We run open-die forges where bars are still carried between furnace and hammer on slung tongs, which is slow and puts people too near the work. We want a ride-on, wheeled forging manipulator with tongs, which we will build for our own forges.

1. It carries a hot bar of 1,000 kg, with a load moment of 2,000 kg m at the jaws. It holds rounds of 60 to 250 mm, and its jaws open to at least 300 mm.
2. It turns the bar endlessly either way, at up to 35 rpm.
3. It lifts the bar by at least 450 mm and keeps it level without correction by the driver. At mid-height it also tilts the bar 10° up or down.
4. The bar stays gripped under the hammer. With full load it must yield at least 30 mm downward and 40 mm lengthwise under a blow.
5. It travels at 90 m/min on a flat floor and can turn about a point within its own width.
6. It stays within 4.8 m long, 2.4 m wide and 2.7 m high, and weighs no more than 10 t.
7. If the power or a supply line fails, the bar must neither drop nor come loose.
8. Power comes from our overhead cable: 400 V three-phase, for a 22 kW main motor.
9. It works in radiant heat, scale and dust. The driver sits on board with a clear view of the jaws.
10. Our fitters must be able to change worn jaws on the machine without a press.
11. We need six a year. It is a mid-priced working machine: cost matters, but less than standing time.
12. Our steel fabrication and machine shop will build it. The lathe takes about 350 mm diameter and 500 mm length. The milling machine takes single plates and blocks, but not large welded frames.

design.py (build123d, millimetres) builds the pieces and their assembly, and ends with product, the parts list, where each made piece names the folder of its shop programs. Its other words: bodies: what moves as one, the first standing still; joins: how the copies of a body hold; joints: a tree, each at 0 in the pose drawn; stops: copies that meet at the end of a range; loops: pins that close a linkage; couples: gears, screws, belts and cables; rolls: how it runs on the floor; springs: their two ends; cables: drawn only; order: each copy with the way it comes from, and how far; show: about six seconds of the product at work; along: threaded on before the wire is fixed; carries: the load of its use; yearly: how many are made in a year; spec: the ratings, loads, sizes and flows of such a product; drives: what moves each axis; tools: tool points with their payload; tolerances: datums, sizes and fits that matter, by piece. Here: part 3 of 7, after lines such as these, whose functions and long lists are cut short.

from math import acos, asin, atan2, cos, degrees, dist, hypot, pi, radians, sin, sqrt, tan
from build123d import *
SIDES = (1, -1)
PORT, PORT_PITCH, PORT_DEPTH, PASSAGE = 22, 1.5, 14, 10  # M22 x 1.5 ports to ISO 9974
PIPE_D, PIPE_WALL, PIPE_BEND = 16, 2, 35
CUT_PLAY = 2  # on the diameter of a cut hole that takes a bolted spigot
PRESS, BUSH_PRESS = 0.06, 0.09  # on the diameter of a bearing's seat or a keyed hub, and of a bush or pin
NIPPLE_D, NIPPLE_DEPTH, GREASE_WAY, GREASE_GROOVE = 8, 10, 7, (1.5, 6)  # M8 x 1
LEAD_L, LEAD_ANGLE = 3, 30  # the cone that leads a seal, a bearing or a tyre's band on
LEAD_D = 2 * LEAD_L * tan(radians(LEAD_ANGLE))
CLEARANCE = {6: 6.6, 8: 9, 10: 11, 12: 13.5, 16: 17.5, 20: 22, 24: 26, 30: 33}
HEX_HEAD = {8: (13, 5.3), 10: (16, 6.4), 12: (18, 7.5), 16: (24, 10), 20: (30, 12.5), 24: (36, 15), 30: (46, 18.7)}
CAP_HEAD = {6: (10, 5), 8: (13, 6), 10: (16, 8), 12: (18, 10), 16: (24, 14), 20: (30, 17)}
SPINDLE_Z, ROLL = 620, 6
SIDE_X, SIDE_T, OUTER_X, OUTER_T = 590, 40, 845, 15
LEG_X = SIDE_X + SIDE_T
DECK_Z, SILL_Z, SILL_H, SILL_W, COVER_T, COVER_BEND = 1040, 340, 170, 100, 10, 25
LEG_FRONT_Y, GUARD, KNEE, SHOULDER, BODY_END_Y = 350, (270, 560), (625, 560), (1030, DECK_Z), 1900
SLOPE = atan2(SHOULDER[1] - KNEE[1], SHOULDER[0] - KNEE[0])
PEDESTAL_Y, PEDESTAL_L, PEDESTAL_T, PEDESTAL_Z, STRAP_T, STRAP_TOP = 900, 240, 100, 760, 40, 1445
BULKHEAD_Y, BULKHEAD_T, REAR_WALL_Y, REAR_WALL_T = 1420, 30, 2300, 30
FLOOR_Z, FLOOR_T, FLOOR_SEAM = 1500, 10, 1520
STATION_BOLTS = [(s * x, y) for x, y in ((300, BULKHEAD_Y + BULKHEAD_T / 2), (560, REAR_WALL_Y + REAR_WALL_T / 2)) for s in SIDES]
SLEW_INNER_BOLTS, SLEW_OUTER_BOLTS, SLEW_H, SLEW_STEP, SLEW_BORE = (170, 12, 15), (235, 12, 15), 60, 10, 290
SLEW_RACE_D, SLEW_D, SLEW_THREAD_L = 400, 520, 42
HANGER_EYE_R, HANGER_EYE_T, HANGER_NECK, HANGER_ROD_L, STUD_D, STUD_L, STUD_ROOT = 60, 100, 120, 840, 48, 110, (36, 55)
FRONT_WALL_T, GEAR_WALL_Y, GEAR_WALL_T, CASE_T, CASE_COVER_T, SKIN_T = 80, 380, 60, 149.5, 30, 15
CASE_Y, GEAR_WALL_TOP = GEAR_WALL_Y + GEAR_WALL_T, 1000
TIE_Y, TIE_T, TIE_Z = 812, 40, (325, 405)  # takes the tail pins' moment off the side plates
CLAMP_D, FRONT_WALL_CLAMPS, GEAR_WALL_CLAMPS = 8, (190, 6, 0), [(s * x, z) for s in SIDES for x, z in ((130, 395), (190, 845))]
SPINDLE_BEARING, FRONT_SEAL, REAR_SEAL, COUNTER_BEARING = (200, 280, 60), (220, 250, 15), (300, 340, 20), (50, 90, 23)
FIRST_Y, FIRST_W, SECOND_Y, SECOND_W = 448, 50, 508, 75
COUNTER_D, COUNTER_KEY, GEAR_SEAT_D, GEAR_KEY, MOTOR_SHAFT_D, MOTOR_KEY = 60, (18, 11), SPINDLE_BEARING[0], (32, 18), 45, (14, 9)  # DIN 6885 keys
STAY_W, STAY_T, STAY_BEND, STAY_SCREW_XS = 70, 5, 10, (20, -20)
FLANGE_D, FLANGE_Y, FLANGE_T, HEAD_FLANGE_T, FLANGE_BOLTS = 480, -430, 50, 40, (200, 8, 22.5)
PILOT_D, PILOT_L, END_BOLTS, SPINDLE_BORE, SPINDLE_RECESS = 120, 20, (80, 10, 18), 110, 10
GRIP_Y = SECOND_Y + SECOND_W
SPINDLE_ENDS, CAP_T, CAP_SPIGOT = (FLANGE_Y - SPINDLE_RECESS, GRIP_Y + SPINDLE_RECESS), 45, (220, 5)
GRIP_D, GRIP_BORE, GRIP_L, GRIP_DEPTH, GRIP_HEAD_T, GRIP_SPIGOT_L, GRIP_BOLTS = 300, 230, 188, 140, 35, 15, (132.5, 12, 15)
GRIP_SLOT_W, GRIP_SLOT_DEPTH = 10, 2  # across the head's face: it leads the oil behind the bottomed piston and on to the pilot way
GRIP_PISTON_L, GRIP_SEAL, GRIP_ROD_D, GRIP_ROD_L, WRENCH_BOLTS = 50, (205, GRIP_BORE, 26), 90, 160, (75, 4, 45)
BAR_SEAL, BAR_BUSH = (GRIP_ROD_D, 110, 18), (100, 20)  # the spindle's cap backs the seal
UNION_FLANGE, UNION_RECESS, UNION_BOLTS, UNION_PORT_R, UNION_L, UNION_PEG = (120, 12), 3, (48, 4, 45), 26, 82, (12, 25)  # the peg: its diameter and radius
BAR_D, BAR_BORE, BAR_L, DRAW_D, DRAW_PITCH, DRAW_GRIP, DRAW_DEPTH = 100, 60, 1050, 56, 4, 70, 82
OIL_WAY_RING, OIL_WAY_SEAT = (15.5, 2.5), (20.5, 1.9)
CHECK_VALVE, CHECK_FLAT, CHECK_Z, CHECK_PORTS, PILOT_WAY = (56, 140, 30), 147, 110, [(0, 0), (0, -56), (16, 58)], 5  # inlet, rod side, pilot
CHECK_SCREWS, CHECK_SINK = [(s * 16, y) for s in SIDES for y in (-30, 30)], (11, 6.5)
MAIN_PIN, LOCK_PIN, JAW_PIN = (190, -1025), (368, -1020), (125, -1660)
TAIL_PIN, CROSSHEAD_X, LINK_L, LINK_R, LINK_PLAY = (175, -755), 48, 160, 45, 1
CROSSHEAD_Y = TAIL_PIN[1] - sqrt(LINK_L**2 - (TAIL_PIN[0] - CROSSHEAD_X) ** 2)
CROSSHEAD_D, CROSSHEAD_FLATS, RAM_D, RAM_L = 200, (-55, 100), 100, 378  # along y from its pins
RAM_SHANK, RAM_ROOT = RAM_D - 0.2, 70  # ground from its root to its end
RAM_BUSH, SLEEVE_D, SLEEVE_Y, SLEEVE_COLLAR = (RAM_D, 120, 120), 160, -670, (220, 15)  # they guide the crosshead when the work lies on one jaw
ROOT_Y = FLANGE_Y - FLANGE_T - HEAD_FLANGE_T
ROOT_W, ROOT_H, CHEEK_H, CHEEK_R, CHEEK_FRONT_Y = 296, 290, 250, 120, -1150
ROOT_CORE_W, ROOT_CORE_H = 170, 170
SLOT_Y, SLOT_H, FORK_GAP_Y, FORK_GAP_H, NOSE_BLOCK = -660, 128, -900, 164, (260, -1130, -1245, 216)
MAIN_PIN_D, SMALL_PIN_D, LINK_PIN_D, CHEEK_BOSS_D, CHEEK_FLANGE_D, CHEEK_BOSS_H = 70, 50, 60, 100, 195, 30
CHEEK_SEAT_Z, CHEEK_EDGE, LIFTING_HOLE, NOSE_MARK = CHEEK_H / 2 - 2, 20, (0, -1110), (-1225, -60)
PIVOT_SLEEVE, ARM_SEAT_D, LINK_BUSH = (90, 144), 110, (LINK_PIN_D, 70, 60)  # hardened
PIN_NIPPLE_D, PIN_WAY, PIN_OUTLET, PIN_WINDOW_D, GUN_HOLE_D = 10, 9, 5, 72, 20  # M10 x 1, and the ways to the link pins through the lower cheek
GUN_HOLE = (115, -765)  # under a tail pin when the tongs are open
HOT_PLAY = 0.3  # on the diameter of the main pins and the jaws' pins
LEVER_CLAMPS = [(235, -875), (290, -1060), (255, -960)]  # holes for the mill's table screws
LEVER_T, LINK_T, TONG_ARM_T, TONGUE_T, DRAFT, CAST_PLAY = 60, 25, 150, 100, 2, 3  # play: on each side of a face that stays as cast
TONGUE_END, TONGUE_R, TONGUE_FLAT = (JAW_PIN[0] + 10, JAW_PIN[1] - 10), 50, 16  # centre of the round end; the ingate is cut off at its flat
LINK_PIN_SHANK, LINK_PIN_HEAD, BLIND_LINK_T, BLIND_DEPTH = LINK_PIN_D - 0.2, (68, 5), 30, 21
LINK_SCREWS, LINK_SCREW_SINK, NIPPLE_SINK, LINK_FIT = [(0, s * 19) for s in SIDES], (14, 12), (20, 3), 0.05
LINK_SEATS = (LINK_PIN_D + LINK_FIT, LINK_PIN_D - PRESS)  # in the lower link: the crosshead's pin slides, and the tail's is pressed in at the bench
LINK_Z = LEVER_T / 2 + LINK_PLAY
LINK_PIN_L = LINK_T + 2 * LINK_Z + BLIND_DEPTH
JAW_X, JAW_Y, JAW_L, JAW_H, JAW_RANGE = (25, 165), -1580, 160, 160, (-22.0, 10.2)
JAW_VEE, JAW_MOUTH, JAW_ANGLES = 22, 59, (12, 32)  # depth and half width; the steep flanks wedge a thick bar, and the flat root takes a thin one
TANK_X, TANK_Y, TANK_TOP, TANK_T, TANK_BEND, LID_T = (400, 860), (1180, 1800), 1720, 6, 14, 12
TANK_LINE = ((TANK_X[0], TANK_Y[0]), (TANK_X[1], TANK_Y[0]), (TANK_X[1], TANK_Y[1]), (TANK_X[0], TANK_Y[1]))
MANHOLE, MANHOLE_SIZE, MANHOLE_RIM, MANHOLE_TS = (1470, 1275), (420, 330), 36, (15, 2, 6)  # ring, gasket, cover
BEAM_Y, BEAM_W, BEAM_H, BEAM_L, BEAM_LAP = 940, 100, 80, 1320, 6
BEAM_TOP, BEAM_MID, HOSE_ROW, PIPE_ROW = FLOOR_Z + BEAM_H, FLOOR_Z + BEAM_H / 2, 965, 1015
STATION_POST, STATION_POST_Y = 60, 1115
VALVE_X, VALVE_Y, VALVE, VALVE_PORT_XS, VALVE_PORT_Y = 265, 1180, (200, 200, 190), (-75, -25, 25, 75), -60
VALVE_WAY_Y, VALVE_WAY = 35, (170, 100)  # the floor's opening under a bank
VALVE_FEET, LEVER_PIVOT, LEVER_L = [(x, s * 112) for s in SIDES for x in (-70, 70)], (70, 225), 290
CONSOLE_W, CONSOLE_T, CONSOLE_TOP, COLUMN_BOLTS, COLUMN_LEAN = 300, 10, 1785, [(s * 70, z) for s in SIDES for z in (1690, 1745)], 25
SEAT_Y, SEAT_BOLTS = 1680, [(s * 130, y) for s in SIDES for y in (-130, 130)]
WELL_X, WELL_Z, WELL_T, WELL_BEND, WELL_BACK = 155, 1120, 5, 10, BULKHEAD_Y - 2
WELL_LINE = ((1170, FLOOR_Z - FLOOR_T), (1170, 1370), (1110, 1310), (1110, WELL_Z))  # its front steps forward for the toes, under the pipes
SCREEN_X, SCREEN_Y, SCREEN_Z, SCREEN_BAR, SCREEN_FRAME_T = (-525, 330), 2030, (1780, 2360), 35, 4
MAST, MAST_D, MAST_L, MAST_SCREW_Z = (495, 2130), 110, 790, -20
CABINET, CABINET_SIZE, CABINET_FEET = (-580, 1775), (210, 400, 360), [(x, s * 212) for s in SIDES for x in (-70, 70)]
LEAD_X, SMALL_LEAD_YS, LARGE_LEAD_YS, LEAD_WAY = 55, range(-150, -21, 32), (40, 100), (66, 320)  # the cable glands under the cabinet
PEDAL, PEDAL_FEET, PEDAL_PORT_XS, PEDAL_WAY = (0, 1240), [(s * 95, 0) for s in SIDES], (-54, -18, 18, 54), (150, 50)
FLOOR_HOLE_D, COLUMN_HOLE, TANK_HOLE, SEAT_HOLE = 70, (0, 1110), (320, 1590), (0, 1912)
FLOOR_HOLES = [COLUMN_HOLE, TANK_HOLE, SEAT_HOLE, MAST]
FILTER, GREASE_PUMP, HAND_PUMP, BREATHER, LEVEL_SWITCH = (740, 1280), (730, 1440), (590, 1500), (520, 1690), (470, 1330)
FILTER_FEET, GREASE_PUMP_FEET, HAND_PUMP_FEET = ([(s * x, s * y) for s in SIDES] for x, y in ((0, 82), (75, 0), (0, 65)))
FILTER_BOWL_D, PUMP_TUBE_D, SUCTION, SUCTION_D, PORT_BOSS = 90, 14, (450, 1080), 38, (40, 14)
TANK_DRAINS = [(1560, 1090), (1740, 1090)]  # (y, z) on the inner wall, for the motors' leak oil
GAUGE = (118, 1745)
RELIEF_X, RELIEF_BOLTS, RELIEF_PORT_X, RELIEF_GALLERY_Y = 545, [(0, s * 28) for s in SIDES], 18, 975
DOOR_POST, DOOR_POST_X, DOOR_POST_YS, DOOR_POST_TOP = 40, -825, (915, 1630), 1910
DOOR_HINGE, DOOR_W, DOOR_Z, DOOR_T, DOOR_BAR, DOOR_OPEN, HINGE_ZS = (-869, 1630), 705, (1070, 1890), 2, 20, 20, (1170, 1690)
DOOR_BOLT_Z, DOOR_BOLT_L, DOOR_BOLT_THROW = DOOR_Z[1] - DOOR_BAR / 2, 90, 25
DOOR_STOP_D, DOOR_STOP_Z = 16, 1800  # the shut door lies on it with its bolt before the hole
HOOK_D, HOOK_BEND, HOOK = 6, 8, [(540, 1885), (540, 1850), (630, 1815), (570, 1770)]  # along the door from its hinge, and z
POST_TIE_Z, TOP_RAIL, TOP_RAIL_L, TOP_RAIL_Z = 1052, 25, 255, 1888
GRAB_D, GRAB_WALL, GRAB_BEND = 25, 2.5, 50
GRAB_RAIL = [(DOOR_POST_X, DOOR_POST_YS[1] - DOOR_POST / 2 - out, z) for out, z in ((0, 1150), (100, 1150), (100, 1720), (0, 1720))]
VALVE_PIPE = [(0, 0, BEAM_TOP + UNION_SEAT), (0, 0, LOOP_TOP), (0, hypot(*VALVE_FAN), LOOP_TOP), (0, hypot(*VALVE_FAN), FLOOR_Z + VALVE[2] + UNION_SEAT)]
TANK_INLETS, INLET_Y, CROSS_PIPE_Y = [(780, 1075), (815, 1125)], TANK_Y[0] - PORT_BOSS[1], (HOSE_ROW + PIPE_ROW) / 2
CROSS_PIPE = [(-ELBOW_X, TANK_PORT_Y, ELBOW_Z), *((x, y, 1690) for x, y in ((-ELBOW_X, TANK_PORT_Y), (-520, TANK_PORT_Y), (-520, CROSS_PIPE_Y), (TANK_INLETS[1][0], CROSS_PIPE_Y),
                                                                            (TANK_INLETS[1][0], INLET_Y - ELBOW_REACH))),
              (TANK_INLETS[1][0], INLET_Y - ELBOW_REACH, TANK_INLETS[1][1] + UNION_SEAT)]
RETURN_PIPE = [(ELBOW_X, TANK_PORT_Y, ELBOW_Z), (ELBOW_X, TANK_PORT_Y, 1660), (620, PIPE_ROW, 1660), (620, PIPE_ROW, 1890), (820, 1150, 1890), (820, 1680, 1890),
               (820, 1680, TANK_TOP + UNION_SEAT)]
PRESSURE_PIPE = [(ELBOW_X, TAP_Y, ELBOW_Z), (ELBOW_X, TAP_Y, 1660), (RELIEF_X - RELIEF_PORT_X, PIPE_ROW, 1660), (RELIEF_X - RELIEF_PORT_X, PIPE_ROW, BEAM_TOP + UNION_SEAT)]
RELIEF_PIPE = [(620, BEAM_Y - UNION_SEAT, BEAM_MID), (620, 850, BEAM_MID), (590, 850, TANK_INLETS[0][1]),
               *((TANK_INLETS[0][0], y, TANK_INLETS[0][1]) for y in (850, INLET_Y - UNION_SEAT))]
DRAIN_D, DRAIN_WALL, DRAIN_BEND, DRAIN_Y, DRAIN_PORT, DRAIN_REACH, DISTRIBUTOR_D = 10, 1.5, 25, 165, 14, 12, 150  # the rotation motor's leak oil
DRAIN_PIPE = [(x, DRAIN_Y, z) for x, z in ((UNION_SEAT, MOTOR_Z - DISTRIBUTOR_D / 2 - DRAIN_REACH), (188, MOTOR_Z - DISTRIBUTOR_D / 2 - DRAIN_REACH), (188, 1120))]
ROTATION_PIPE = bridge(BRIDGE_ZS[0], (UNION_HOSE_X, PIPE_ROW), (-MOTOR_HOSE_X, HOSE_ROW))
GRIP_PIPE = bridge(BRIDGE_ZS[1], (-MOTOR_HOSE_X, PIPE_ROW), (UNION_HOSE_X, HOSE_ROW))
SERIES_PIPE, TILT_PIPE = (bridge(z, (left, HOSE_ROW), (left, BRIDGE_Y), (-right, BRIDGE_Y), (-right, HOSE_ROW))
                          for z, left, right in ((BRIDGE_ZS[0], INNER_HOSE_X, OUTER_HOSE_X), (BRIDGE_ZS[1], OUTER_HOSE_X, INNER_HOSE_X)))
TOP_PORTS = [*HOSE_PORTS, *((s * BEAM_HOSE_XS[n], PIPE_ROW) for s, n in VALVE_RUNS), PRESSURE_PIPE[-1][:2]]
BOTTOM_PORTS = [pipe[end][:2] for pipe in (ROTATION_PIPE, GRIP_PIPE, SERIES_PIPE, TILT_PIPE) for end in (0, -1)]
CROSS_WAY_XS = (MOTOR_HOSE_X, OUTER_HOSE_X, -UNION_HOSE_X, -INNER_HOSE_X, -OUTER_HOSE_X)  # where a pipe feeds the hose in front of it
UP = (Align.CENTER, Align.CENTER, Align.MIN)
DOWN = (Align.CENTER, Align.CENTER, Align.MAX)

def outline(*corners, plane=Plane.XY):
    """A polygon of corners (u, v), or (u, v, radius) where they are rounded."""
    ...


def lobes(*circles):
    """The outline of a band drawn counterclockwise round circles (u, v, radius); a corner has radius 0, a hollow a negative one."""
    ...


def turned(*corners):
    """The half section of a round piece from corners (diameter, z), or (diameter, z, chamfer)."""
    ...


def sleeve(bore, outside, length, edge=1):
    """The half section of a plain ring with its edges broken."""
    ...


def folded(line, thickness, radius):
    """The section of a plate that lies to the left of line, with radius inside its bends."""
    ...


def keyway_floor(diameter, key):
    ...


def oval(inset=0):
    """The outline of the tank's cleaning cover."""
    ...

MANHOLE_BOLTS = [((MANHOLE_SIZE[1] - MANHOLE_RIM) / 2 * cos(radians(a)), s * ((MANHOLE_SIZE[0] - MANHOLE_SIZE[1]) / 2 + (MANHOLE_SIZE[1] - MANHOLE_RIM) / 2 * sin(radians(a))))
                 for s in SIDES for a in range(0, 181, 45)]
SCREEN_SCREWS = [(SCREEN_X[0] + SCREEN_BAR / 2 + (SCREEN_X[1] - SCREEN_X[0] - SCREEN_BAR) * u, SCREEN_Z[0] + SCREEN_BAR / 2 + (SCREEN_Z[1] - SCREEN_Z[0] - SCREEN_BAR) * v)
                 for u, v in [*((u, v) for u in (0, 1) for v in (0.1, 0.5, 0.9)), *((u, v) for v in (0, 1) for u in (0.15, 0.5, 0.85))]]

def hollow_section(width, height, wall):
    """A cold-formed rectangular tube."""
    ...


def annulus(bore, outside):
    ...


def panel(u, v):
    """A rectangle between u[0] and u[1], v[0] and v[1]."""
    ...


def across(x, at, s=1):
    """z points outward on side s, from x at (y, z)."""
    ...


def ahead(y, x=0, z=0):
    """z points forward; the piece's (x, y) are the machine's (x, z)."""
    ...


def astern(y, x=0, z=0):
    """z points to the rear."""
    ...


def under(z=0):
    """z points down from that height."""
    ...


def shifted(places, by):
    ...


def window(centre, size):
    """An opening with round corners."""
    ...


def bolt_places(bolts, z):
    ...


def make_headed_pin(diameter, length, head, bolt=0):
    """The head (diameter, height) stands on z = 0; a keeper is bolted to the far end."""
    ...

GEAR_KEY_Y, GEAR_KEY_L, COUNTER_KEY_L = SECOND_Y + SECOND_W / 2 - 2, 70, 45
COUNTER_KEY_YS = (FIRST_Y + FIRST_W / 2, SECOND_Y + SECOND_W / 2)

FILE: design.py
def make_countershaft():
    journal, seat, rear = COUNTER_BEARING[0] + 0.02, COUNTER_D + BUSH_PRESS, CASE_Y + CASE_T  # the journals are m6
    with BuildPart() as shaft:
        revolve(turned((0, CASE_Y - COUNTER_BEARING[2]), (journal, CASE_Y - COUNTER_BEARING[2], 1), (journal, CASE_Y), (seat, CASE_Y, 1), (seat, FIRST_Y + FIRST_W),
                       (72, FIRST_Y + FIRST_W, 0.5),
                       (72, SECOND_Y, 0.5), (seat, SECOND_Y), (seat, rear, 1), (journal, rear), (journal, rear + COUNTER_BEARING[2], 1), (0, rear + COUNTER_BEARING[2])), Axis.Z)
        with BuildSketch(Plane((keyway_floor(COUNTER_D, COUNTER_KEY), 0, 0), x_dir=(0, 0, 1), z_dir=(1, 0, 0))):
            with Locations(*((y, 0) for y in COUNTER_KEY_YS)):
                SlotOverall(COUNTER_KEY_L, COUNTER_KEY[0])
        extrude(amount=COUNTER_KEY[1], mode=Mode.SUBTRACT)
    return shaft.part


GRIP_FLOOR = GRIP_L - GRIP_DEPTH
CHECK_SEAT, GRIP_HEAD_PLUG = across(CHECK_FLAT, (0, CHECK_Z)), across(GRIP_D / 2, (0, GRIP_HEAD_T / 2))
UNION_SEAT_Z, UNION_PORTS = GRIP_HEAD_T - UNION_RECESS, [(0, 0), (UNION_PORT_R, 0)]
UNION_Y = GRIP_Y + CAP_T + GRIP_L + UNION_SEAT_Z
STAY_LINE = ((TIE_Y, TIE_Z[0] - STAY_T), *((UNION_Y + UNION_L + 2 * STAY_T, z) for z in (TIE_Z[0] - STAY_T, SPINDLE_Z)))


def make_spindle_cap():
    """It carries the grip cylinder, and its spigot shuts the pocket of the rod's seal."""
    spigot, end, bore = CAP_SPIGOT[0] - 0.05, CAP_T + CAP_SPIGOT[1], GRIP_ROD_D + 0.4
    with BuildPart() as cap:
        revolve(turned((GEAR_SEAT_D, 0, 1), (GRIP_D, 0, 1), (GRIP_D, CAP_T, 2), (spigot, CAP_T), (spigot, end, 1), (bore, end), (bore, SPINDLE_RECESS, 1),
                       (GEAR_SEAT_D, SPINDLE_RECESS)), Axis.Z)
        with Locations(*bolt_places(END_BOLTS, end)):
            CounterBoreHole(CLEARANCE[20] / 2, 16.5, 21, end)
        with Locations(*bolt_places(GRIP_BOLTS, CAP_T)):
            Hole(16 / 2, 32)
    return cap.part


BAR_BUSH_Z = CAP_SPIGOT[1] + BAR_SEAL[2]


def make_grip_body():
    """The way from the head ends at the check valve, and only that valve leads on to the rod side; its pilot way opens behind the piston."""
    (recess, depth), bore, shoulder = CAP_SPIGOT, GRIP_ROD_D + 2, BAR_BUSH_Z + BAR_BUSH[1]
    with BuildPart() as body:
        revolve(turned((recess, 0, 0.5), (GRIP_D, 0, 2), (GRIP_D, GRIP_L, 2), (GRIP_BORE + LEAD_D, GRIP_L), (GRIP_BORE, GRIP_L - LEAD_L), (GRIP_BORE, GRIP_FLOOR),
                       (bore, GRIP_FLOOR, 0.5), (bore, shoulder), (BAR_BUSH[0], shoulder), (BAR_BUSH[0], BAR_BUSH_Z, 0.5), (BAR_SEAL[1], BAR_BUSH_Z), (BAR_SEAL[1], depth, 1),
                       (recess, depth)), Axis.Z)
        with PolarLocations(*GRIP_BOLTS):
            Hole(CLEARANCE[16] / 2)
        with Locations((GRIP_BOLTS[0], 0, GRIP_L)):
            Hole(PASSAGE / 2 + 1, GRIP_L - CHECK_Z + 6)
        with Locations(CHECK_SEAT):
            Box(GRIP_D, 2 * GRIP_L, GRIP_D, align=UP, mode=Mode.SUBTRACT)
            with Locations(*CHECK_SCREWS):
                Hole(6 / 2, 13)
        wall = CHECK_FLAT - GRIP_BORE / 2 + 3
        for port, diameter, depth in zip(CHECK_PORTS, (PASSAGE, PASSAGE, PILOT_WAY), (CHECK_FLAT - GRIP_BOLTS[0], wall, wall)):
            with Locations(CHECK_SEAT * Pos(port)):
                Hole(OIL_WAY_SEAT[0] / 2, OIL_WAY_SEAT[1])
                Hole(diameter / 2, depth)
    return body.part


def make_grip_head():
    """The union's rotor is centred in its recess, with an O-ring round each port."""
    spigot, groove, bore, recess = GRIP_BORE - 0.1, GRIP_BORE - 8, PASSAGE + 2, UNION_FLANGE[0] + 0.05
    with BuildPart() as head:
        revolve(turned((bore, -GRIP_SPIGOT_L), (spigot, -GRIP_SPIGOT_L, 1), (spigot, -10.5), (groove, -10.5), (groove, -4.5), (spigot, -4.5), (spigot, 0), (GRIP_D, 0, 0.5),
                       (GRIP_D, GRIP_HEAD_T, 2), (bore, GRIP_HEAD_T)), Axis.Z)
        with Locations((0, 0, -GRIP_SPIGOT_L)):
            Box(GRIP_SLOT_W, GRIP_BORE, GRIP_SLOT_DEPTH, align=UP, mode=Mode.SUBTRACT)
        with PolarLocations(*GRIP_BOLTS):
            Hole(CLEARANCE[16] / 2)
        with Locations((0, 0, GRIP_HEAD_T)):
            Hole(recess / 2, UNION_RECESS)
        with Locations(*bolt_places(UNION_BOLTS, UNION_SEAT_Z)):
            Hole(10 / 2, 22)
        with Locations((UNION_PORT_R, 0, GRIP_HEAD_T), Pos(GRIP_BOLTS[0], 0) * under()):
            Hole(4, GRIP_HEAD_T / 2)
        with Locations((GRIP_BOLTS[0], 0), *((x, y, UNION_SEAT_Z) for x, y in UNION_PORTS)):
            Hole(OIL_WAY_SEAT[0] / 2, OIL_WAY_SEAT[1])
        with Locations(GRIP_HEAD_PLUG):
            Hole(PASSAGE / 2, GRIP_D / 2 - UNION_PORT_R + 5)
    return head.part


def make_grip_piston():
    """One piece with its rod; the wrench that tightens it is bolted to its rear face."""
    outside, rod, low, high = GRIP_BORE - 0.6, GRIP_ROD_D - 0.1, (GRIP_PISTON_L - GRIP_SEAL[2]) / 2, (GRIP_PISTON_L + GRIP_SEAL[2]) / 2
    with BuildPart() as piston:
        revolve(turned((0, -GRIP_ROD_L), (rod - LEAD_D, -GRIP_ROD_L), (rod, LEAD_L - GRIP_ROD_L), (rod, 0), (outside, 0, 5), (outside, low), (GRIP_SEAL[0], low),
                       (GRIP_SEAL[0], high), (outside, high), (outside, GRIP_PISTON_L, 2), (0, GRIP_PISTON_L)), Axis.Z)
        with Locations(under(-GRIP_ROD_L)):
            CounterSinkHole(DRAW_D / 2, DRAW_D / 2 + 0.5, DRAW_DEPTH, 90)
        with Locations(*bolt_places(WRENCH_BOLTS, GRIP_PISTON_L)):
            Hole(16 / 2, 28)
    return piston.part


def make_union_stay():
    """The union's peg floats in its slot."""
    with BuildPart() as stay:
        extrude(folded(STAY_LINE, STAY_T, STAY_BEND), STAY_W / 2, both=True)
        with Locations(*(ahead(STAY_LINE[0][1], TIE_Y + TIE_T / 2, x) for x in STAY_SCREW_XS)):
            Hole(CLEARANCE[10] / 2, STAY_T)
        with BuildSketch(across(STAY_LINE[-1][0], (SPINDLE_Z - UNION_PEG[1], 0))):
            SlotOverall(2 * UNION_PEG[0], UNION_PEG[0] + 2)
        extrude(amount=-STAY_T, mode=Mode.SUBTRACT)
    return stay.part


def make_draw_bar():
    with BuildPart() as bar:
        extrude(annulus(BAR_BORE, BAR_D), BAR_L)
    return bar.part


# Tongs

def drafted(sketch, height):
    """A cast form that leans in from its parting at z = 0."""
    with BuildPart() as form:
        extrude(sketch, height / 2, taper=DRAFT)
        fillet(form.edges().group_by(Axis.Z)[-1], 3)
        mirror(about=Plane.XY)
    return form.part


def tong_head_form():
    """The head before its slot is cored."""
    x, y = MAIN_PIN
    nose_w, nose_back, nose_front, nose_h = NOSE_BLOCK
    half = [(ROOT_W / 2, ROOT_Y), (ROOT_W / 2, SLOT_Y - 40, 300), (x + CHEEK_R + 25, y + 20, CHEEK_R), (x + CHEEK_R - 35, CHEEK_FRONT_Y, CHEEK_R - 25)]
    with BuildPart() as form:
        extrude(outline(*half, *((-u, *rest) for u, *rest in half[::-1])), CHEEK_H / 2, taper=DRAFT)
        fillet([edge for edge in form.edges().group_by(Axis.Z)[-1] if edge.center().Y < ROOT_Y - 20], CHEEK_EDGE)
        with BuildPart():
            extrude(panel((-ROOT_W / 2 + 3, ROOT_W / 2 - 3), (FORK_GAP_Y, ROOT_Y - 0.2)), ROOT_H / 2, taper=DRAFT)
            extrude(outline((SLOT_Y + 60, ROOT_H / 2), (FORK_GAP_Y - 10, CHEEK_H / 2 - 3), (FORK_GAP_Y - 10, ROOT_H), (SLOT_Y + 60, ROOT_H), plane=Plane.YZ), ROOT_W, both=True,
                    mode=Mode.SUBTRACT)
        extrude(outline((-nose_w / 2, nose_back, 10), (-nose_w / 2, nose_front, 15), (0, nose_front + 15, 300), (nose_w / 2, nose_front, 15), (nose_w / 2, nose_back, 10)),
                nose_h / 2, taper=DRAFT)
        with BuildPart():
            extrude(panel((-22, 22), (-1060, ROOT_Y - 1)), FLANGE_D / 2 - 5, taper=DRAFT)
            extrude(outline((ROOT_Y - 30, FLANGE_D / 2 - 5), (-1060, CHEEK_H / 2 - 5), (-1070, FLANGE_D), (ROOT_Y - 30, FLANGE_D), plane=Plane.YZ), 30, both=True,
                    mode=Mode.SUBTRACT)
        extrude(outline((-FLANGE_D / 2 + 10, ROOT_Y - 0.5), (-FLANGE_D / 2 + 10, ROOT_Y - 25), (-ROOT_W / 2 + 10, SLOT_Y + 5), (ROOT_W / 2 - 10, SLOT_Y + 5),
                        (FLANGE_D / 2 - 10, ROOT_Y - 25), (FLANGE_D / 2 - 10, ROOT_Y - 0.5)), 15, taper=DRAFT)
        mirror(about=Plane.XY)
    return form.part


def tong_head_core():
    """The slot for levers and links, and the room for the guide sleeve."""
    nose_w, nose_back = NOSE_BLOCK[:2]
    reach, front = MAIN_PIN[0] + CHEEK_R + 70, CHEEK_FRONT_Y - 40
    with BuildPart() as core:
        add(drafted(outline((-reach, FORK_GAP_Y - 10), (reach, FORK_GAP_Y - 10), (ROOT_W / 2 + 70, SLOT_Y), (-ROOT_W / 2 - 70, SLOT_Y)), SLOT_H))
        add(drafted(outline((-reach, FORK_GAP_Y), (-reach, front), (-nose_w / 2 + 6, front), (-nose_w / 2 + 6, nose_back - 6, 15), (nose_w / 2 - 6, nose_back - 6, 15),
                            (nose_w / 2 - 6, front), (reach, front), (reach, FORK_GAP_Y)), FORK_GAP_H))
        add(drafted(panel((-ROOT_CORE_W / 2, ROOT_CORE_W / 2), (SLOT_Y - 20, ROOT_Y + 60)), ROOT_CORE_H))
    return core.part


def cheek_holes():
    """Cast holes that widen outward: those for the pin bosses with stock for boring, and the windows through which the crosshead's pins go in."""
    with BuildPart() as holes:
        with Locations(*((s * MAIN_PIN[0], MAIN_PIN[1], FORK_GAP_H / 2) for s in SIDES)):
            Cone(CHEEK_BOSS_D / 2 - 6, CHEEK_BOSS_D / 2 - 4, 57, align=UP)
        mirror(about=Plane.XY)
        with Locations(*(Pos(s * CROSSHEAD_X, CROSSHEAD_Y) * under(-SLOT_H / 2) for s in SIDES)):
            Cone(PIN_WINDOW_D / 2, PIN_WINDOW_D / 2 + 4, 115, align=UP)
    return holes.part

def make_tong_head():
    with BuildPart() as head:
        add(tong_head_form())
        add(tong_head_core(), mode=Mode.SUBTRACT)
        add(cheek_holes(), mode=Mode.SUBTRACT)
        with Locations(*((s * MAIN_PIN[0], MAIN_PIN[1]) for s in SIDES)):
            Hole(CHEEK_BOSS_D / 2)
            with Locations((0, 0, CHEEK_SEAT_Z), under(-CHEEK_SEAT_Z)):
                Cylinder(CHEEK_FLANGE_D / 2 + 1, CHEEK_BOSS_H, align=UP, mode=Mode.SUBTRACT)
        with Locations(*((s * GUN_HOLE[0], GUN_HOLE[1]) for s in SIDES)):
            Cylinder(GUN_HOLE_D / 2, ROOT_H / 2, align=DOWN, mode=Mode.SUBTRACT)
        with Locations((*LIFTING_HOLE, CHEEK_H / 2)):
            Hole(16 / 2, CHEEK_H / 2)
        with Locations(ahead(NOSE_MARK[0], 0, NOSE_MARK[1])):
            Cylinder(10 / 2, 20, align=UP, mode=Mode.SUBTRACT)
    return head.part


def make_head_flange():
    with BuildPart() as flange:
        extrude(annulus(SLEEVE_D, FLANGE_D), HEAD_FLANGE_T)
        Hole(SLEEVE_COLLAR[0] / 2 + 0.5, SLEEVE_COLLAR[1])
        with PolarLocations(*FLANGE_BOLTS):
            Hole(CLEARANCE[30] / 2)
    return flange.part


def make_guide_sleeve():
    """Its collar is clamped between the two flanges, which it centres; z is the machine's y."""
    (collar, width), face, seat, outside, pilot = SLEEVE_COLLAR, FLANGE_Y - FLANGE_T, RAM_BUSH[1] - PRESS, SLEEVE_D - 0.15, PILOT_D - 0.15
    with BuildPart() as guide:
        revolve(turned((seat, SLEEVE_Y, 1), (outside, SLEEVE_Y, 3), (outside, face - width), (collar, face - width, 1), (collar, face, 1), (pilot, face),
                       (pilot, face + PILOT_L, 1), (BAR_D + 6, face + PILOT_L, 1), (BAR_D + 6, SLEEVE_Y + RAM_BUSH[2]), (seat, SLEEVE_Y + RAM_BUSH[2])), Axis.Z)
    return guide.part


KEEPER_D, KEEPER_Z = 16, 12  # the spring pin below the main pin's head, which keeps it from turning


def make_cheek_boss():
    """Pressed into the bored cheek; its end guides the arm sideways."""
    depth, bore, spigot = CHEEK_SEAT_Z - PIVOT_SLEEVE[1] / 2 - 0.5, MAIN_PIN_D, CHEEK_BOSS_D + BUSH_PRESS
    with BuildPart() as boss:
        revolve(turned((bore, -depth, 1), (spigot, -depth, 1), (spigot, 0), (CHEEK_FLANGE_D, 0), (CHEEK_FLANGE_D, 7), (135, CHEEK_BOSS_H), (bore, CHEEK_BOSS_H, 1)), Axis.Z)
        with Locations((0, -75, CHEEK_BOSS_H)):
            Box(KEEPER_D + 2, 100, KEEPER_Z + KEEPER_D / 2 + 1, align=DOWN, mode=Mode.SUBTRACT)
    return boss.part


MAIN_PIN_L, MAIN_PIN_HEAD = 2 * (CHEEK_SEAT_Z + CHEEK_BOSS_H), (105, 12)
PIN_GROOVE, PIN_OUTLET_Z = (126, 8, 1.5), -93  # length, width and depth of the grease groove along the sleeve, on the pin's idle side


def make_main_pin():
    shank, (length, width, depth) = MAIN_PIN_D - HOT_PLAY, PIN_GROOVE
    with BuildPart() as pin:
        add(make_headed_pin(shank, MAIN_PIN_L, MAIN_PIN_HEAD, 20))
        with Locations(ahead(-MAIN_PIN_D / 2, 0, -KEEPER_Z)):
            Hole(KEEPER_D / 2, 25)
        with Locations((0, 0, MAIN_PIN_HEAD[1])):
            Hole(PIN_NIPPLE_D / 2, NIPPLE_DEPTH)
            Hole(PIN_WAY / 2, MAIN_PIN_HEAD[1] - PIN_OUTLET_Z + PIN_OUTLET / 2)
        with Locations(astern(shank / 2, 0, PIN_OUTLET_Z)):
            Hole(PIN_OUTLET / 2, shank / 2)
        with BuildSketch(astern(shank / 2, 0, -MAIN_PIN_L / 2)):
            SlotOverall(length, width, rotation=90)
        extrude(amount=-depth, mode=Mode.SUBTRACT)
    return pin.part


def make_pivot_sleeve():
    with BuildPart() as bush:
        revolve(sleeve(MAIN_PIN_D, PIVOT_SLEEVE[0] + PRESS, PIVOT_SLEEVE[1], 1.5), Axis.Z)
    return bush.part


def make_lock_pin():
    return make_headed_pin(SMALL_PIN_D - 0.1, TONG_ARM_T, (75, 20), 16)


def make_jaw_pin():
    return make_headed_pin(SMALL_PIN_D - HOT_PLAY, JAW_H, (60, 8), 16)


def make_link_pin():
    """Its screws lie across the link, where it bends least; the grease leaves on its idle side."""
    top, middle = LINK_PIN_HEAD[1], -LINK_T - LINK_Z
    with BuildPart() as pin:
        add(make_headed_pin(LINK_PIN_SHANK, LINK_PIN_L, LINK_PIN_HEAD))
        revolve(turned((0, 0), (LINK_PIN_D, 0), (LINK_PIN_D, -LINK_T), (LINK_PIN_SHANK, -LINK_T - LINK_PLAY), (0, -LINK_T - LINK_PLAY)), Axis.Z)
        with Locations(*((x, y, top) for x, y in LINK_SCREWS)):
            CounterBoreHole(CLEARANCE[8] / 2, LINK_SCREW_SINK[0] / 2, LINK_SCREW_SINK[1], top + LINK_PIN_L)
        with Locations((0, 0, top)):
            Hole(NIPPLE_SINK[0] / 2, NIPPLE_SINK[1])
            Hole(PIN_NIPPLE_D / 2, NIPPLE_SINK[1] + NIPPLE_DEPTH)
            Hole(PIN_WAY / 2, top - middle + PIN_OUTLET / 2)
        with Locations(across(LINK_PIN_SHANK / 2, (0, middle))):
            Hole(PIN_OUTLET / 2, LINK_PIN_SHANK / 2)
    return pin.part


def make_tong_lever():
    """The tail's eye is thickest on its outer side, where the link pushes. At 160 bar the eyes see 310 MPa on a 250 mm bar and 440 on 50 mm; the steel yields at 750."""
    with BuildPart() as lever:
        extrude(lobes((*MAIN_PIN, 105), (*LOCK_PIN, 60), (520, -795, -200), (TAIL_PIN[0] + 20, TAIL_PIN[1], 78), (32, -870, -110)), LEVER_T)
        for at, diameter in ((MAIN_PIN, PIVOT_SLEEVE[0]), (LOCK_PIN, SMALL_PIN_D), (TAIL_PIN, LINK_BUSH[1] - PRESS)):
            with Locations(at):
                Hole(diameter / 2)
        with Locations(*LEVER_CLAMPS):
            Hole(CLAMP_D / 2)
    return lever.part


def tong_arm_form():
    """The arm before its fork is cored and its holes are bored."""
    x, y = MAIN_PIN
    with BuildPart() as form:
        extrude(outline((x - 75, y + 75, 70), (x - 75, y - 65, 50), (172, -1150, 80), (175, -1210, 100), (112, JAW_Y + 4, 14), (195, JAW_Y + 4, 14), (325, -1400, 250),
                        (390, -1240, 400),
                        (LOCK_PIN[0] + 62, LOCK_PIN[1] + 55, 52), (x + 80, y + 75, 200)), TONG_ARM_T / 2, taper=DRAFT)
        chamfer(form.edges().group_by(Axis.Z)[-1], 7)
        extrude(lobes(*((TONGUE_END[0] + x * TONGUE_FLAT / 2, TONGUE_END[1], TONGUE_R) for x in (-1, 1)), (215, JAW_Y + 55, 0), (128, JAW_Y + 55, 0)), TONGUE_T / 2, taper=DRAFT)
        mirror(about=Plane.XY)
    return form.part


def tong_arm_core():
    x, y = MAIN_PIN
    return drafted(outline((x - 125, y - 125), (LOCK_PIN[0] + 110, y - 80), (LOCK_PIN[0] + 110, y + 130), (x - 125, y + 130)), LEVER_T + 2 * CAST_PLAY)


def make_tong_arm():
    with BuildPart() as arm:
        add(tong_arm_form())
        add(tong_arm_core(), mode=Mode.SUBTRACT)
        for at, diameter in ((MAIN_PIN, PIVOT_SLEEVE[0]), (LOCK_PIN, SMALL_PIN_D), (JAW_PIN, SMALL_PIN_D)):
            with Locations(at):
                Hole(diameter / 2)
        with Locations(*((*MAIN_PIN, s * TONG_ARM_T / 2) for s in SIDES)):
            Hole(ARM_SEAT_D / 2, (TONG_ARM_T - PIVOT_SLEEVE[1]) / 2)
    return arm.part


JAW_CORNER = ((JAW_X[1] + 5, JAW_Y - JAW_L + 60), (JAW_X[1] - 70, JAW_Y - JAW_L - 4))


def jaw_section():
    inner, outer, half, slot = *JAW_X, JAW_H / 2, TONGUE_T / 2 + 1
    root, flank = (tan(radians(angle)) for angle in JAW_ANGLES)
    knee = (JAW_MOUTH * flank - JAW_VEE) / (flank - root)
    side = [(inner + JAW_VEE - knee * root, knee), (inner, JAW_MOUTH), (inner, half, 8), (outer, half, 8), (outer, slot), (JAW_PIN[0] - 52, slot, 6)]
    return outline((inner + JAW_VEE, 0, 20), *side, *((u, -v, *r) for u, v, *r in side[::-1]))


def make_jaw():
    """z runs forward from the jaw's rear face."""
    with BuildPart() as jaw:
        extrude(jaw_section(), JAW_L)
        extrude(outline(*((x, JAW_Y - y) for x, y in (*JAW_CORNER, (JAW_CORNER[0][0], JAW_CORNER[1][1]))), plane=Plane.XZ), JAW_H, both=True, mode=Mode.SUBTRACT)
        with Locations(ahead(0, JAW_PIN[0], JAW_Y - JAW_PIN[1])):
            Hole(SMALL_PIN_D / 2)
    return jaw.part


LINK_EYES = ((0, 0), (LINK_L, 0))


def make_toggle_link():
    with BuildPart() as link:
        extrude(lobes(*((*eye, LINK_R) for eye in LINK_EYES)), LINK_T)
        for eye, seat in zip(LINK_EYES, LINK_SEATS):
            with Locations(eye):
                Hole(seat / 2)
    return link.part


def make_blind_link():
    with BuildPart() as link:
        extrude(lobes(*((*eye, LINK_R) for eye in LINK_EYES)), BLIND_LINK_T)
        with Locations(*LINK_EYES):
            Hole((LINK_PIN_SHANK + LINK_FIT) / 2, BLIND_DEPTH)
            with Locations(*LINK_SCREWS):
                Hole(8 / 2)
    return link.part


def crosshead_blank():
    """The crosshead and its ram as turned; z runs to the rear from the pins."""
    front = CROSSHEAD_FLATS[0]
    with BuildPart() as blank:
        revolve(turned((0, front), (CROSSHEAD_D, front, 25), (CROSSHEAD_D, 20), (RAM_SHANK, RAM_ROOT), (RAM_SHANK, RAM_L, 2), (DRAW_D, RAM_L, 0.5),
                       (DRAW_D, RAM_L - DRAW_DEPTH), (0, RAM_L - DRAW_DEPTH)), Axis.Z)
    return blank.part


def make_crosshead():
    with BuildPart() as crosshead:
        add(crosshead_blank())
        with Locations(*((0, s * (LEVER_T + CROSSHEAD_D) / 2, CROSSHEAD_FLATS[1]) for s in SIDES)):
            Box(CROSSHEAD_D, CROSSHEAD_D, CROSSHEAD_D, align=DOWN, mode=Mode.SUBTRACT)
        with Locations(*(astern(0, s * CROSSHEAD_X) for s in SIDES)):
            Hole((LINK_BUSH[1] - PRESS) / 2)
    return crosshead.part


# Tank

def make_tank_shell():
    with BuildPart() as shell:
        extrude(folded(TANK_LINE, TANK_T, TANK_BEND), TANK_TOP - LID_T - DECK_Z - TANK_T)
        extrude(across(TANK_X[1], (MANHOLE[0], MANHOLE[1] - DECK_Z - TANK_T)) * oval(MANHOLE_RIM), -TANK_T, mode=Mode.SUBTRACT)
        with Locations(*(ahead(TANK_Y[0], x, z - DECK_Z - TANK_T) for x, z in TANK_INLETS)):
            Hole(PIPE_D / 2, TANK_T)
        with Locations(astern(TANK_Y[1], SUCTION[0], SUCTION[1] - DECK_Z - TANK_T)):
            Hole(SUCTION_D / 2, TANK_T)
    return shell.part


def make_port_boss():
    with BuildPart() as boss:
        revolve(turned((PORT, 0), (PORT_BOSS[0], 0, 2), (*PORT_BOSS, 0.5), (PORT, PORT_BOSS[1])), Axis.Z)
    return boss.part


DIP_PIPE_L = 450


def make_dip_pipe():  # leads the return pipe's oil below the level
    with BuildPart() as pipe:
        extrude(annulus(27, 35), DIP_PIPE_L)
    return pipe.part


def make_tank_wall():
    with BuildPart() as wall:
        extrude(panel(TANK_Y, (DECK_Z + TANK_T, TANK_TOP - LID_T)), TANK_T)
        with Locations(*TANK_DRAINS):
            Hole(PIPE_D / 2)
    return wall.part


def tank_plan():
    return panel((TANK_X[0] - TANK_T - 5, TANK_X[1] + 5), (TANK_Y[0] - 5, TANK_Y[1] + 5))


def make_tank_bottom():
    with BuildPart() as plate:
        extrude(tank_plan(), TANK_T)
    return plate.part


LID_SCREWS = [*shifted(FILTER_FEET, FILTER), *shifted(GREASE_PUMP_FEET, GREASE_PUMP), *shifted(HAND_PUMP_FEET, HAND_PUMP)]


def make_tank_lid():
    with BuildPart() as lid:
        extrude(tank_plan(), LID_T)
        for spots, diameter in (([RETURN_PIPE[-1][:2], BREATHER, LEVEL_SWITCH], PORT), (LID_SCREWS, 10), ([FILTER], FILTER_BOWL_D + CUT_PLAY),
                                ([HAND_PUMP], PUMP_TUBE_D + CUT_PLAY)):
            with Locations(*spots):
                Hole(diameter / 2)
    return lid.part


def make_oval_ring(thickness, hole, opening=True):
    with BuildPart() as ring:
        extrude(oval(), thickness)
        if opening:
            extrude(oval(MANHOLE_RIM), thickness, mode=Mode.SUBTRACT)
        with Locations(*MANHOLE_BOLTS):
            Hole(hole / 2)
    return ring.part


def make_manhole_ring():
    return make_oval_ring(MANHOLE_TS[0], 8)


def make_manhole_gasket():
    return make_oval_ring(MANHOLE_TS[1], CLEARANCE[8])


def make_manhole_cover():
    return make_oval_ring(MANHOLE_TS[2], CLEARANCE[8], opening=False)


# Driver's station

FLOOR_SCREWS = [*(spot for s in SIDES for spot in shifted(VALVE_FEET, (s * VALVE_X, VALVE_Y))), *shifted(CABINET_FEET, CABINET)]


def make_floor(*corners):
    well_front = WELL_LINE[0][0] + WELL_T
    with BuildPart() as floor:
        extrude(outline(*corners), FLOOR_T)
        for centre, size in (*(((s * VALVE_X, VALVE_Y + VALVE_WAY_Y), VALVE_WAY) for s in SIDES), ((CABINET[0] + LEAD_X, CABINET[1] - 15), LEAD_WAY),
                             ((0, (well_front + WELL_BACK) / 2), (2 * WELL_X, WELL_BACK - well_front))):
            extrude(window(centre, size), FLOOR_T, mode=Mode.SUBTRACT)
        for spots, diameter in ((FLOOR_HOLES, FLOOR_HOLE_D), (FLOOR_SCREWS, 10), (STATION_BOLTS, CLEARANCE[12]), (shifted(SEAT_BOLTS, (0, SEAT_Y)), CLEARANCE[10])):
            with Locations(*spots):
                Hole(diameter / 2, FLOOR_T)
    return floor.part


def make_front_floor():
    edge, front, notch = BEAM_L / 2, BEAM_Y + BEAM_W - BEAM_LAP, TANK_X[0] - 12
    return make_floor((-edge, front), (edge, front), (edge, TANK_Y[0] - 5), (notch, TANK_Y[0] - 5), (notch, FLOOR_SEAM), (-edge, FLOOR_SEAM))


def make_rear_floor():
    notch, end = TANK_X[0] - 12, REAR_WALL_Y + REAR_WALL_T
    return make_floor((-BEAM_L / 2, FLOOR_SEAM), (notch, FLOOR_SEAM), (notch, TANK_Y[1] + 8), (LEG_X, TANK_Y[1] + 8), (LEG_X, end), (-LEG_X, end), (-700, 2050),
                      (-700, FLOOR_SEAM + 30))


def make_station_post():
    with BuildPart() as post:
        extrude(hollow_section(SIDE_T, STATION_POST, 4), FLOOR_Z - FLOOR_T - DECK_Z)
    return post.part


BEAM = across(0, (BEAM_Y + BEAM_W / 2, BEAM_MID))
BEAM_PLUGS = [*(astern(BEAM_Y + BEAM_W, x, BEAM_MID) for x in CROSS_WAY_XS), across(BEAM_L / 2, (RELIEF_GALLERY_Y, BEAM_MID))]
BEAM_FACES = [*(Pos(x, y, BEAM_TOP) for x, y in TOP_PORTS), *(Pos(x, y) * under(FLOOR_Z) for x, y in BOTTOM_PORTS)]
RELIEF_INLET, RELIEF_OUTLET, RELIEF_DRAIN = (ahead(BEAM_Y, x, BEAM_MID) for x in (RELIEF_X - RELIEF_PORT_X, RELIEF_X + RELIEF_PORT_X, RELIEF_PIPE[0][0]))
BEAM_WAYS = [(place, reach + PASSAGE / 2 + 1) for places, reach in (
    (BEAM_FACES, BEAM_H / 2), (BEAM_PLUGS[:-1], BEAM_Y + BEAM_W - HOSE_ROW), (BEAM_PLUGS[-1:], BEAM_L / 2 - RELIEF_X - RELIEF_PORT_X), ([RELIEF_INLET], PIPE_ROW - BEAM_Y),
    ([RELIEF_OUTLET, RELIEF_DRAIN], RELIEF_GALLERY_Y - BEAM_Y)) for place in places]


def make_front_beam():
    """A solid bar whose drilled ways join pipes to hoses and serve the relief valve; z is the machine's x."""
    with BuildPart() as beam:
        Box(BEAM_W, BEAM_H, BEAM_L)
        with Locations(*(BEAM.inverse() * place for place in (*BEAM_FACES, RELIEF_DRAIN))):
            Hole(PORT / 2, PORT_DEPTH)
        with Locations(*(BEAM.inverse() * ahead(BEAM_Y, RELIEF_X + x, BEAM_MID + z) for x, z in RELIEF_BOLTS)):
            Hole(8 / 2, 14)
        for place, depth in BEAM_WAYS:
            with Locations(BEAM.inverse() * place):
                Hole(PASSAGE / 2, depth)
            with Locations(BEAM.inverse() * place * under(-depth)):
                Cone(PASSAGE / 2, 0, 0.3 * PASSAGE, align=UP, mode=Mode.SUBTRACT)
    return beam.part


def make_console():
    with BuildPart() as plate:
        extrude(outline((-CONSOLE_W / 2, FLOOR_Z), (CONSOLE_W / 2, FLOOR_Z), (CONSOLE_W / 2, CONSOLE_TOP, 15), (-CONSOLE_W / 2, CONSOLE_TOP, 15)), CONSOLE_T)
        with BuildSketch():
            with Locations((0, BEAM_TOP + 30)):
                RectangleRounded(100, 50, 10)
        extrude(amount=CONSOLE_T, mode=Mode.SUBTRACT)
        with Locations(*COLUMN_BOLTS):
            Hole(CLEARANCE[10] / 2)
        with Locations(GAUGE):
            Hole(PORT / 2)
    return plate.part


def make_well_front():
    with BuildPart() as front:
        extrude(folded(WELL_LINE, WELL_T, WELL_BEND), 2 * WELL_X)
    return front.part


def make_well_side():
    with BuildPart() as side:
        extrude(outline(*WELL_LINE, (WELL_BACK, WELL_Z), (WELL_BACK, WELL_LINE[0][1])), WELL_T)
    return side.part


def make_well_floor():
    with BuildPart() as floor:
        extrude(panel((-WELL_X - WELL_T, WELL_X + WELL_T), (WELL_LINE[-1][0], WELL_BACK)), FLOOR_T)
        extrude(window(PEDAL, PEDAL_WAY), FLOOR_T, mode=Mode.SUBTRACT)
        with Locations(*shifted(PEDAL_FEET, PEDAL)):
            Hole(10 / 2)
    return floor.part


def make_screen_bar(length, screws):
    with BuildPart() as bar:
        extrude(hollow_section(SCREEN_BAR, SCREEN_BAR, 3), length)
        with Locations(*(ahead(-SCREEN_BAR / 2, 0, z) for z in screws)):
            Hole(CLEARANCE[6] / 2)
    return bar.part


def make_screen_post():
    return make_screen_bar(SCREEN_Z[1] - FLOOR_Z, [z - FLOOR_Z for _, z in SCREEN_SCREWS[:3]])


def make_screen_rail():
    return make_screen_bar(SCREEN_X[1] - SCREEN_X[0] - 2 * SCREEN_BAR, [x - SCREEN_X[0] - SCREEN_BAR for x, _ in SCREEN_SCREWS[-3:]])


def make_screen_sheet(thickness, window):
    with BuildPart() as sheet:
        extrude(panel(SCREEN_X, SCREEN_Z), thickness)
        if window:
            extrude(panel((SCREEN_X[0] + SCREEN_BAR, SCREEN_X[1] - SCREEN_BAR), (SCREEN_Z[0] + SCREEN_BAR, SCREEN_Z[1] - SCREEN_BAR)), thickness, mode=Mode.SUBTRACT)
        with Locations(*SCREEN_SCREWS):
            Hole(CLEARANCE[6] / 2)
    return sheet.part


def make_screen_frame():
    return make_screen_sheet(SCREEN_FRAME_T, True)


def make_screen_mesh():
    return make_screen_sheet(1, False)


MAST_SCREW = astern(MAST_D / 2, 0, MAST_SCREW_Z)


def make_mast():
    with BuildPart() as mast:
        extrude(annulus(MAST_D - 10, MAST_D), MAST_L)
        with Locations(Pos(0, 0, MAST_L) * MAST_SCREW):
            Hole(CLEARANCE[8] / 2, 10)
    return mast.part


DOOR_POST_FOOT = KNEE[1] + (DOOR_POST_YS[0] - KNEE[0]) * tan(SLOPE)


def make_latch_post():
    """z = 0 is where its axis meets the leg's slope."""
    with BuildPart() as post:
        extrude(Pos(0, 0, -DOOR_POST) * hollow_section(DOOR_POST, DOOR_POST, 3), DOOR_POST_TOP - DOOR_POST_FOOT + DOOR_POST)
        split(bisect_by=Plane((0, 0, 0), z_dir=(0, -sin(SLOPE), cos(SLOPE))))
        with Locations(astern(DOOR_POST / 2, 0, DOOR_BOLT_Z - DOOR_POST_FOOT)):
            Hole(16 / 2, 4)
    return post.part


def make_hinge_post():
    with BuildPart() as post:
        extrude(hollow_section(DOOR_POST, DOOR_POST, 3), DOOR_POST_TOP - DECK_Z)
    return post.part


def make_post_tie():
    """Braces the latch post against the pedestal."""
    with BuildPart() as tie:
        extrude(hollow_section(DOOR_POST, DOOR_POST, 3), -DOOR_POST_X - DOOR_POST / 2 - LEG_X - PEDESTAL_T)
    return tie.part


def make_top_rail():
    with BuildPart() as rail:
        extrude(hollow_section(TOP_RAIL, TOP_RAIL, 3), TOP_RAIL_L)
    return rail.part


def make_grab_rail():
    return make_pipe(GRAB_RAIL, GRAB_D, GRAB_WALL, GRAB_BEND)


def make_door_stop():
    return make_round(DOOR_STOP_D, DOOR_POST_X - DOOR_POST / 2 - DOOR_HINGE[0] - DOOR_BAR / 2)


def make_door_hook():
    """A bent rod under the top rail, by which the driver pulls the door shut."""
    with BuildPart() as hook:
        with BuildLine() as path:
            FilletPolyline(*HOOK, radius=HOOK_BEND)
        with BuildSketch(Plane(HOOK[0], z_dir=Vector(HOOK[1]) - Vector(HOOK[0]))):
            Circle(HOOK_D / 2)
        sweep(path=path.line)
    return hook.part


DOOR_H, DOOR_EDGE = DOOR_Z[1] - DOOR_Z[0], 10
DOOR_INNER = (DOOR_W - 2 * DOOR_BAR, DOOR_H - 2 * DOOR_BAR)
BRACE_ANGLE = 48
BRACE_L = DOOR_INNER[0] / cos(radians(BRACE_ANGLE))


def make_door_panel():
    with BuildPart() as sheet:
        extrude(panel((0, DOOR_W), (0, DOOR_H)), DOOR_T)
    return sheet.part


def make_door_bar(length):
    with BuildPart() as bar:
        extrude(hollow_section(DOOR_BAR, DOOR_BAR, 2), length)
    return bar.part


def make_door_stile():
    return make_door_bar(DOOR_H)


def make_door_rail():
    return make_door_bar(DOOR_INNER[0])


def make_door_brace():
    lean = radians(BRACE_ANGLE)
    with BuildPart() as brace:
        extrude(hollow_section(16, 16, 2), BRACE_L / 2 + 20, both=True)
        for s in SIDES:
            split(bisect_by=Plane((0, 0, s * BRACE_L / 2), z_dir=(-s * sin(lean), 0, -s * cos(lean))))
    return brace.part


def make_pipe(corners, outside=PIPE_D, wall=PIPE_WALL, bend=PIPE_BEND):
    with BuildPart() as pipe:
        with BuildLine() as path:
            FilletPolyline(*corners, radius=bend)
        sweep(Plane(corners[0], z_dir=Vector(corners[1]) - Vector(corners[0])) * annulus(outside - 2 * wall, outside), path.line)
    return pipe.part


def make_drain_pipe():
    return make_pipe(DRAIN_PIPE, DRAIN_D, DRAIN_WALL, DRAIN_BEND)


def make_valve_pipe():
    return make_pipe(VALVE_PIPE)


def make_cross_pipe():
    return make_pipe(CROSS_PIPE)


def make_return_pipe():
    return make_pipe(RETURN_PIPE)


def make_relief_pipe():
    return make_pipe(RELIEF_PIPE)


def make_pressure_pipe():
    return make_pipe(PRESSURE_PIPE)


def make_rotation_pipe():
    return make_pipe(ROTATION_PIPE)


def make_grip_pipe():
    return make_pipe(GRIP_PIPE)


def make_series_pipe():
    return make_pipe(SERIES_PIPE)


def make_tilt_pipe():
    return make_pipe(TILT_PIPE)


# Bought parts

def make_hex_bolt(d, length):
    flats, height = HEX_HEAD[d]
    with BuildPart() as bolt:
        with BuildSketch():
            RegularPolygon(flats / 2, 6, major_radius=False)
        extrude(amount=height)
        Cylinder(d / 2, length, align=DOWN)
    return bolt.part


def make_cap_screw(d, length):
    head, key = CAP_HEAD[d]
    with BuildPart() as screw:
        Cylinder(head / 2, d, align=UP)
        Cylinder(d / 2, length, align=DOWN)
        with BuildSketch(Plane.XY.offset(d)):
            RegularPolygon(key / 2, 6, major_radius=False)
        extrude(amount=-d / 2, mode=Mode.SUBTRACT)
    return screw.part


def make_lock_nut():
    with BuildPart() as nut:
        with BuildSketch():
            RegularPolygon(10 / 2, 6, major_radius=False)
        extrude(amount=5.2)
        Cylinder(4.5, 7, align=UP)
        Hole(6 / 2)
    return nut.part


def make_big_nut(height):
    with BuildPart() as nut:
        with BuildSketch():
            RegularPolygon(75 / 2, 6, major_radius=False)
        extrude(amount=height)
        revolve(turned((STUD_D, 0), (85, 0, 4), (85, height, 4), (STUD_D, height)), Axis.Z, mode=Mode.INTERSECT)
    return nut.part


def make_round(diameter, length):
    with BuildPart() as part:
        Cylinder(diameter / 2, length, align=UP)
    return part.part


def make_ring(bore, outside, width):
    with BuildPart() as ring:
        extrude(annulus(bore, outside), width)
    return ring.part


def make_pressure_seal(bore, outside, width, lips=(1.4, 1.4)):
    """Drawn free: its lips stand proud of its room on both sides."""
    with BuildPart() as seal:
        revolve(turned((bore + 2, 0), (outside - 2, 0), (outside + lips[1], width / 2), (outside - 2, width), (bore + 2, width), (bore - lips[0], width / 2)), Axis.Z)
    return seal.part


def make_wiper(bore, outside, width):
    """A lip in a steel case; the lip stands 3 proud, and is drawn free."""
    with BuildPart() as wiper:
        revolve(turned((bore + 3, 0), (outside, 0), (outside, width), (bore + 4, width), (bore + 1, width + 3), (bore - 1.2, width + 3), (bore + 3, width / 2)), Axis.Z)
    return wiper.part


def make_plain_bush(size):
    with BuildPart() as bush:
        revolve(sleeve(*size), Axis.Z)
    return bush.part


def make_o_ring(bore, cord):
    with BuildPart() as ring:
        Torus((bore + cord) / 2, cord / 2)
    return ring.part


def make_key(size, length):
    with BuildPart() as key:
        with BuildSketch():
            SlotOverall(length, size[0])
        extrude(amount=size[1])
    return key.part

def race(size, gap):
    """The line between a bearing's rings; the inner one carries the rollers."""
    bore, outside, width = size
    middle, rollers = (bore + outside) / 2 + 2 * gap, (bore + 3 * outside) / 4 + 2 * gap
    return [(middle, 0), (middle, width / 4 - gap), (rollers, width / 4 - gap), (rollers, 3 * width / 4 + gap), (middle, 3 * width / 4 + gap), (middle, width)]


def make_inner_ring(size):
    with BuildPart() as ring:
        revolve(turned((size[0], size[2], 1), (size[0], 0, 1), *race(size, 0)), Axis.Z)
    return ring.part


def make_outer_ring(size):
    with BuildPart() as ring:
        revolve(turned((size[1], size[2], 1), (size[1], 0, 1), *race(size, 0.05)), Axis.Z)
    return ring.part


def make_slewing_inner():
    race, rib = SLEW_RACE_D, SLEW_RACE_D + 16
    with BuildPart() as ring:
        revolve(turned((SLEW_BORE, 0), (race, 0), (race, 25), (rib, 25), (rib, 45), (race, 45), (race, SLEW_H), (SLEW_BORE, SLEW_H)), Axis.Z)
        with PolarLocations(*SLEW_INNER_BOLTS):
            Hole(16 / 2, SLEW_THREAD_L)
    return ring.part
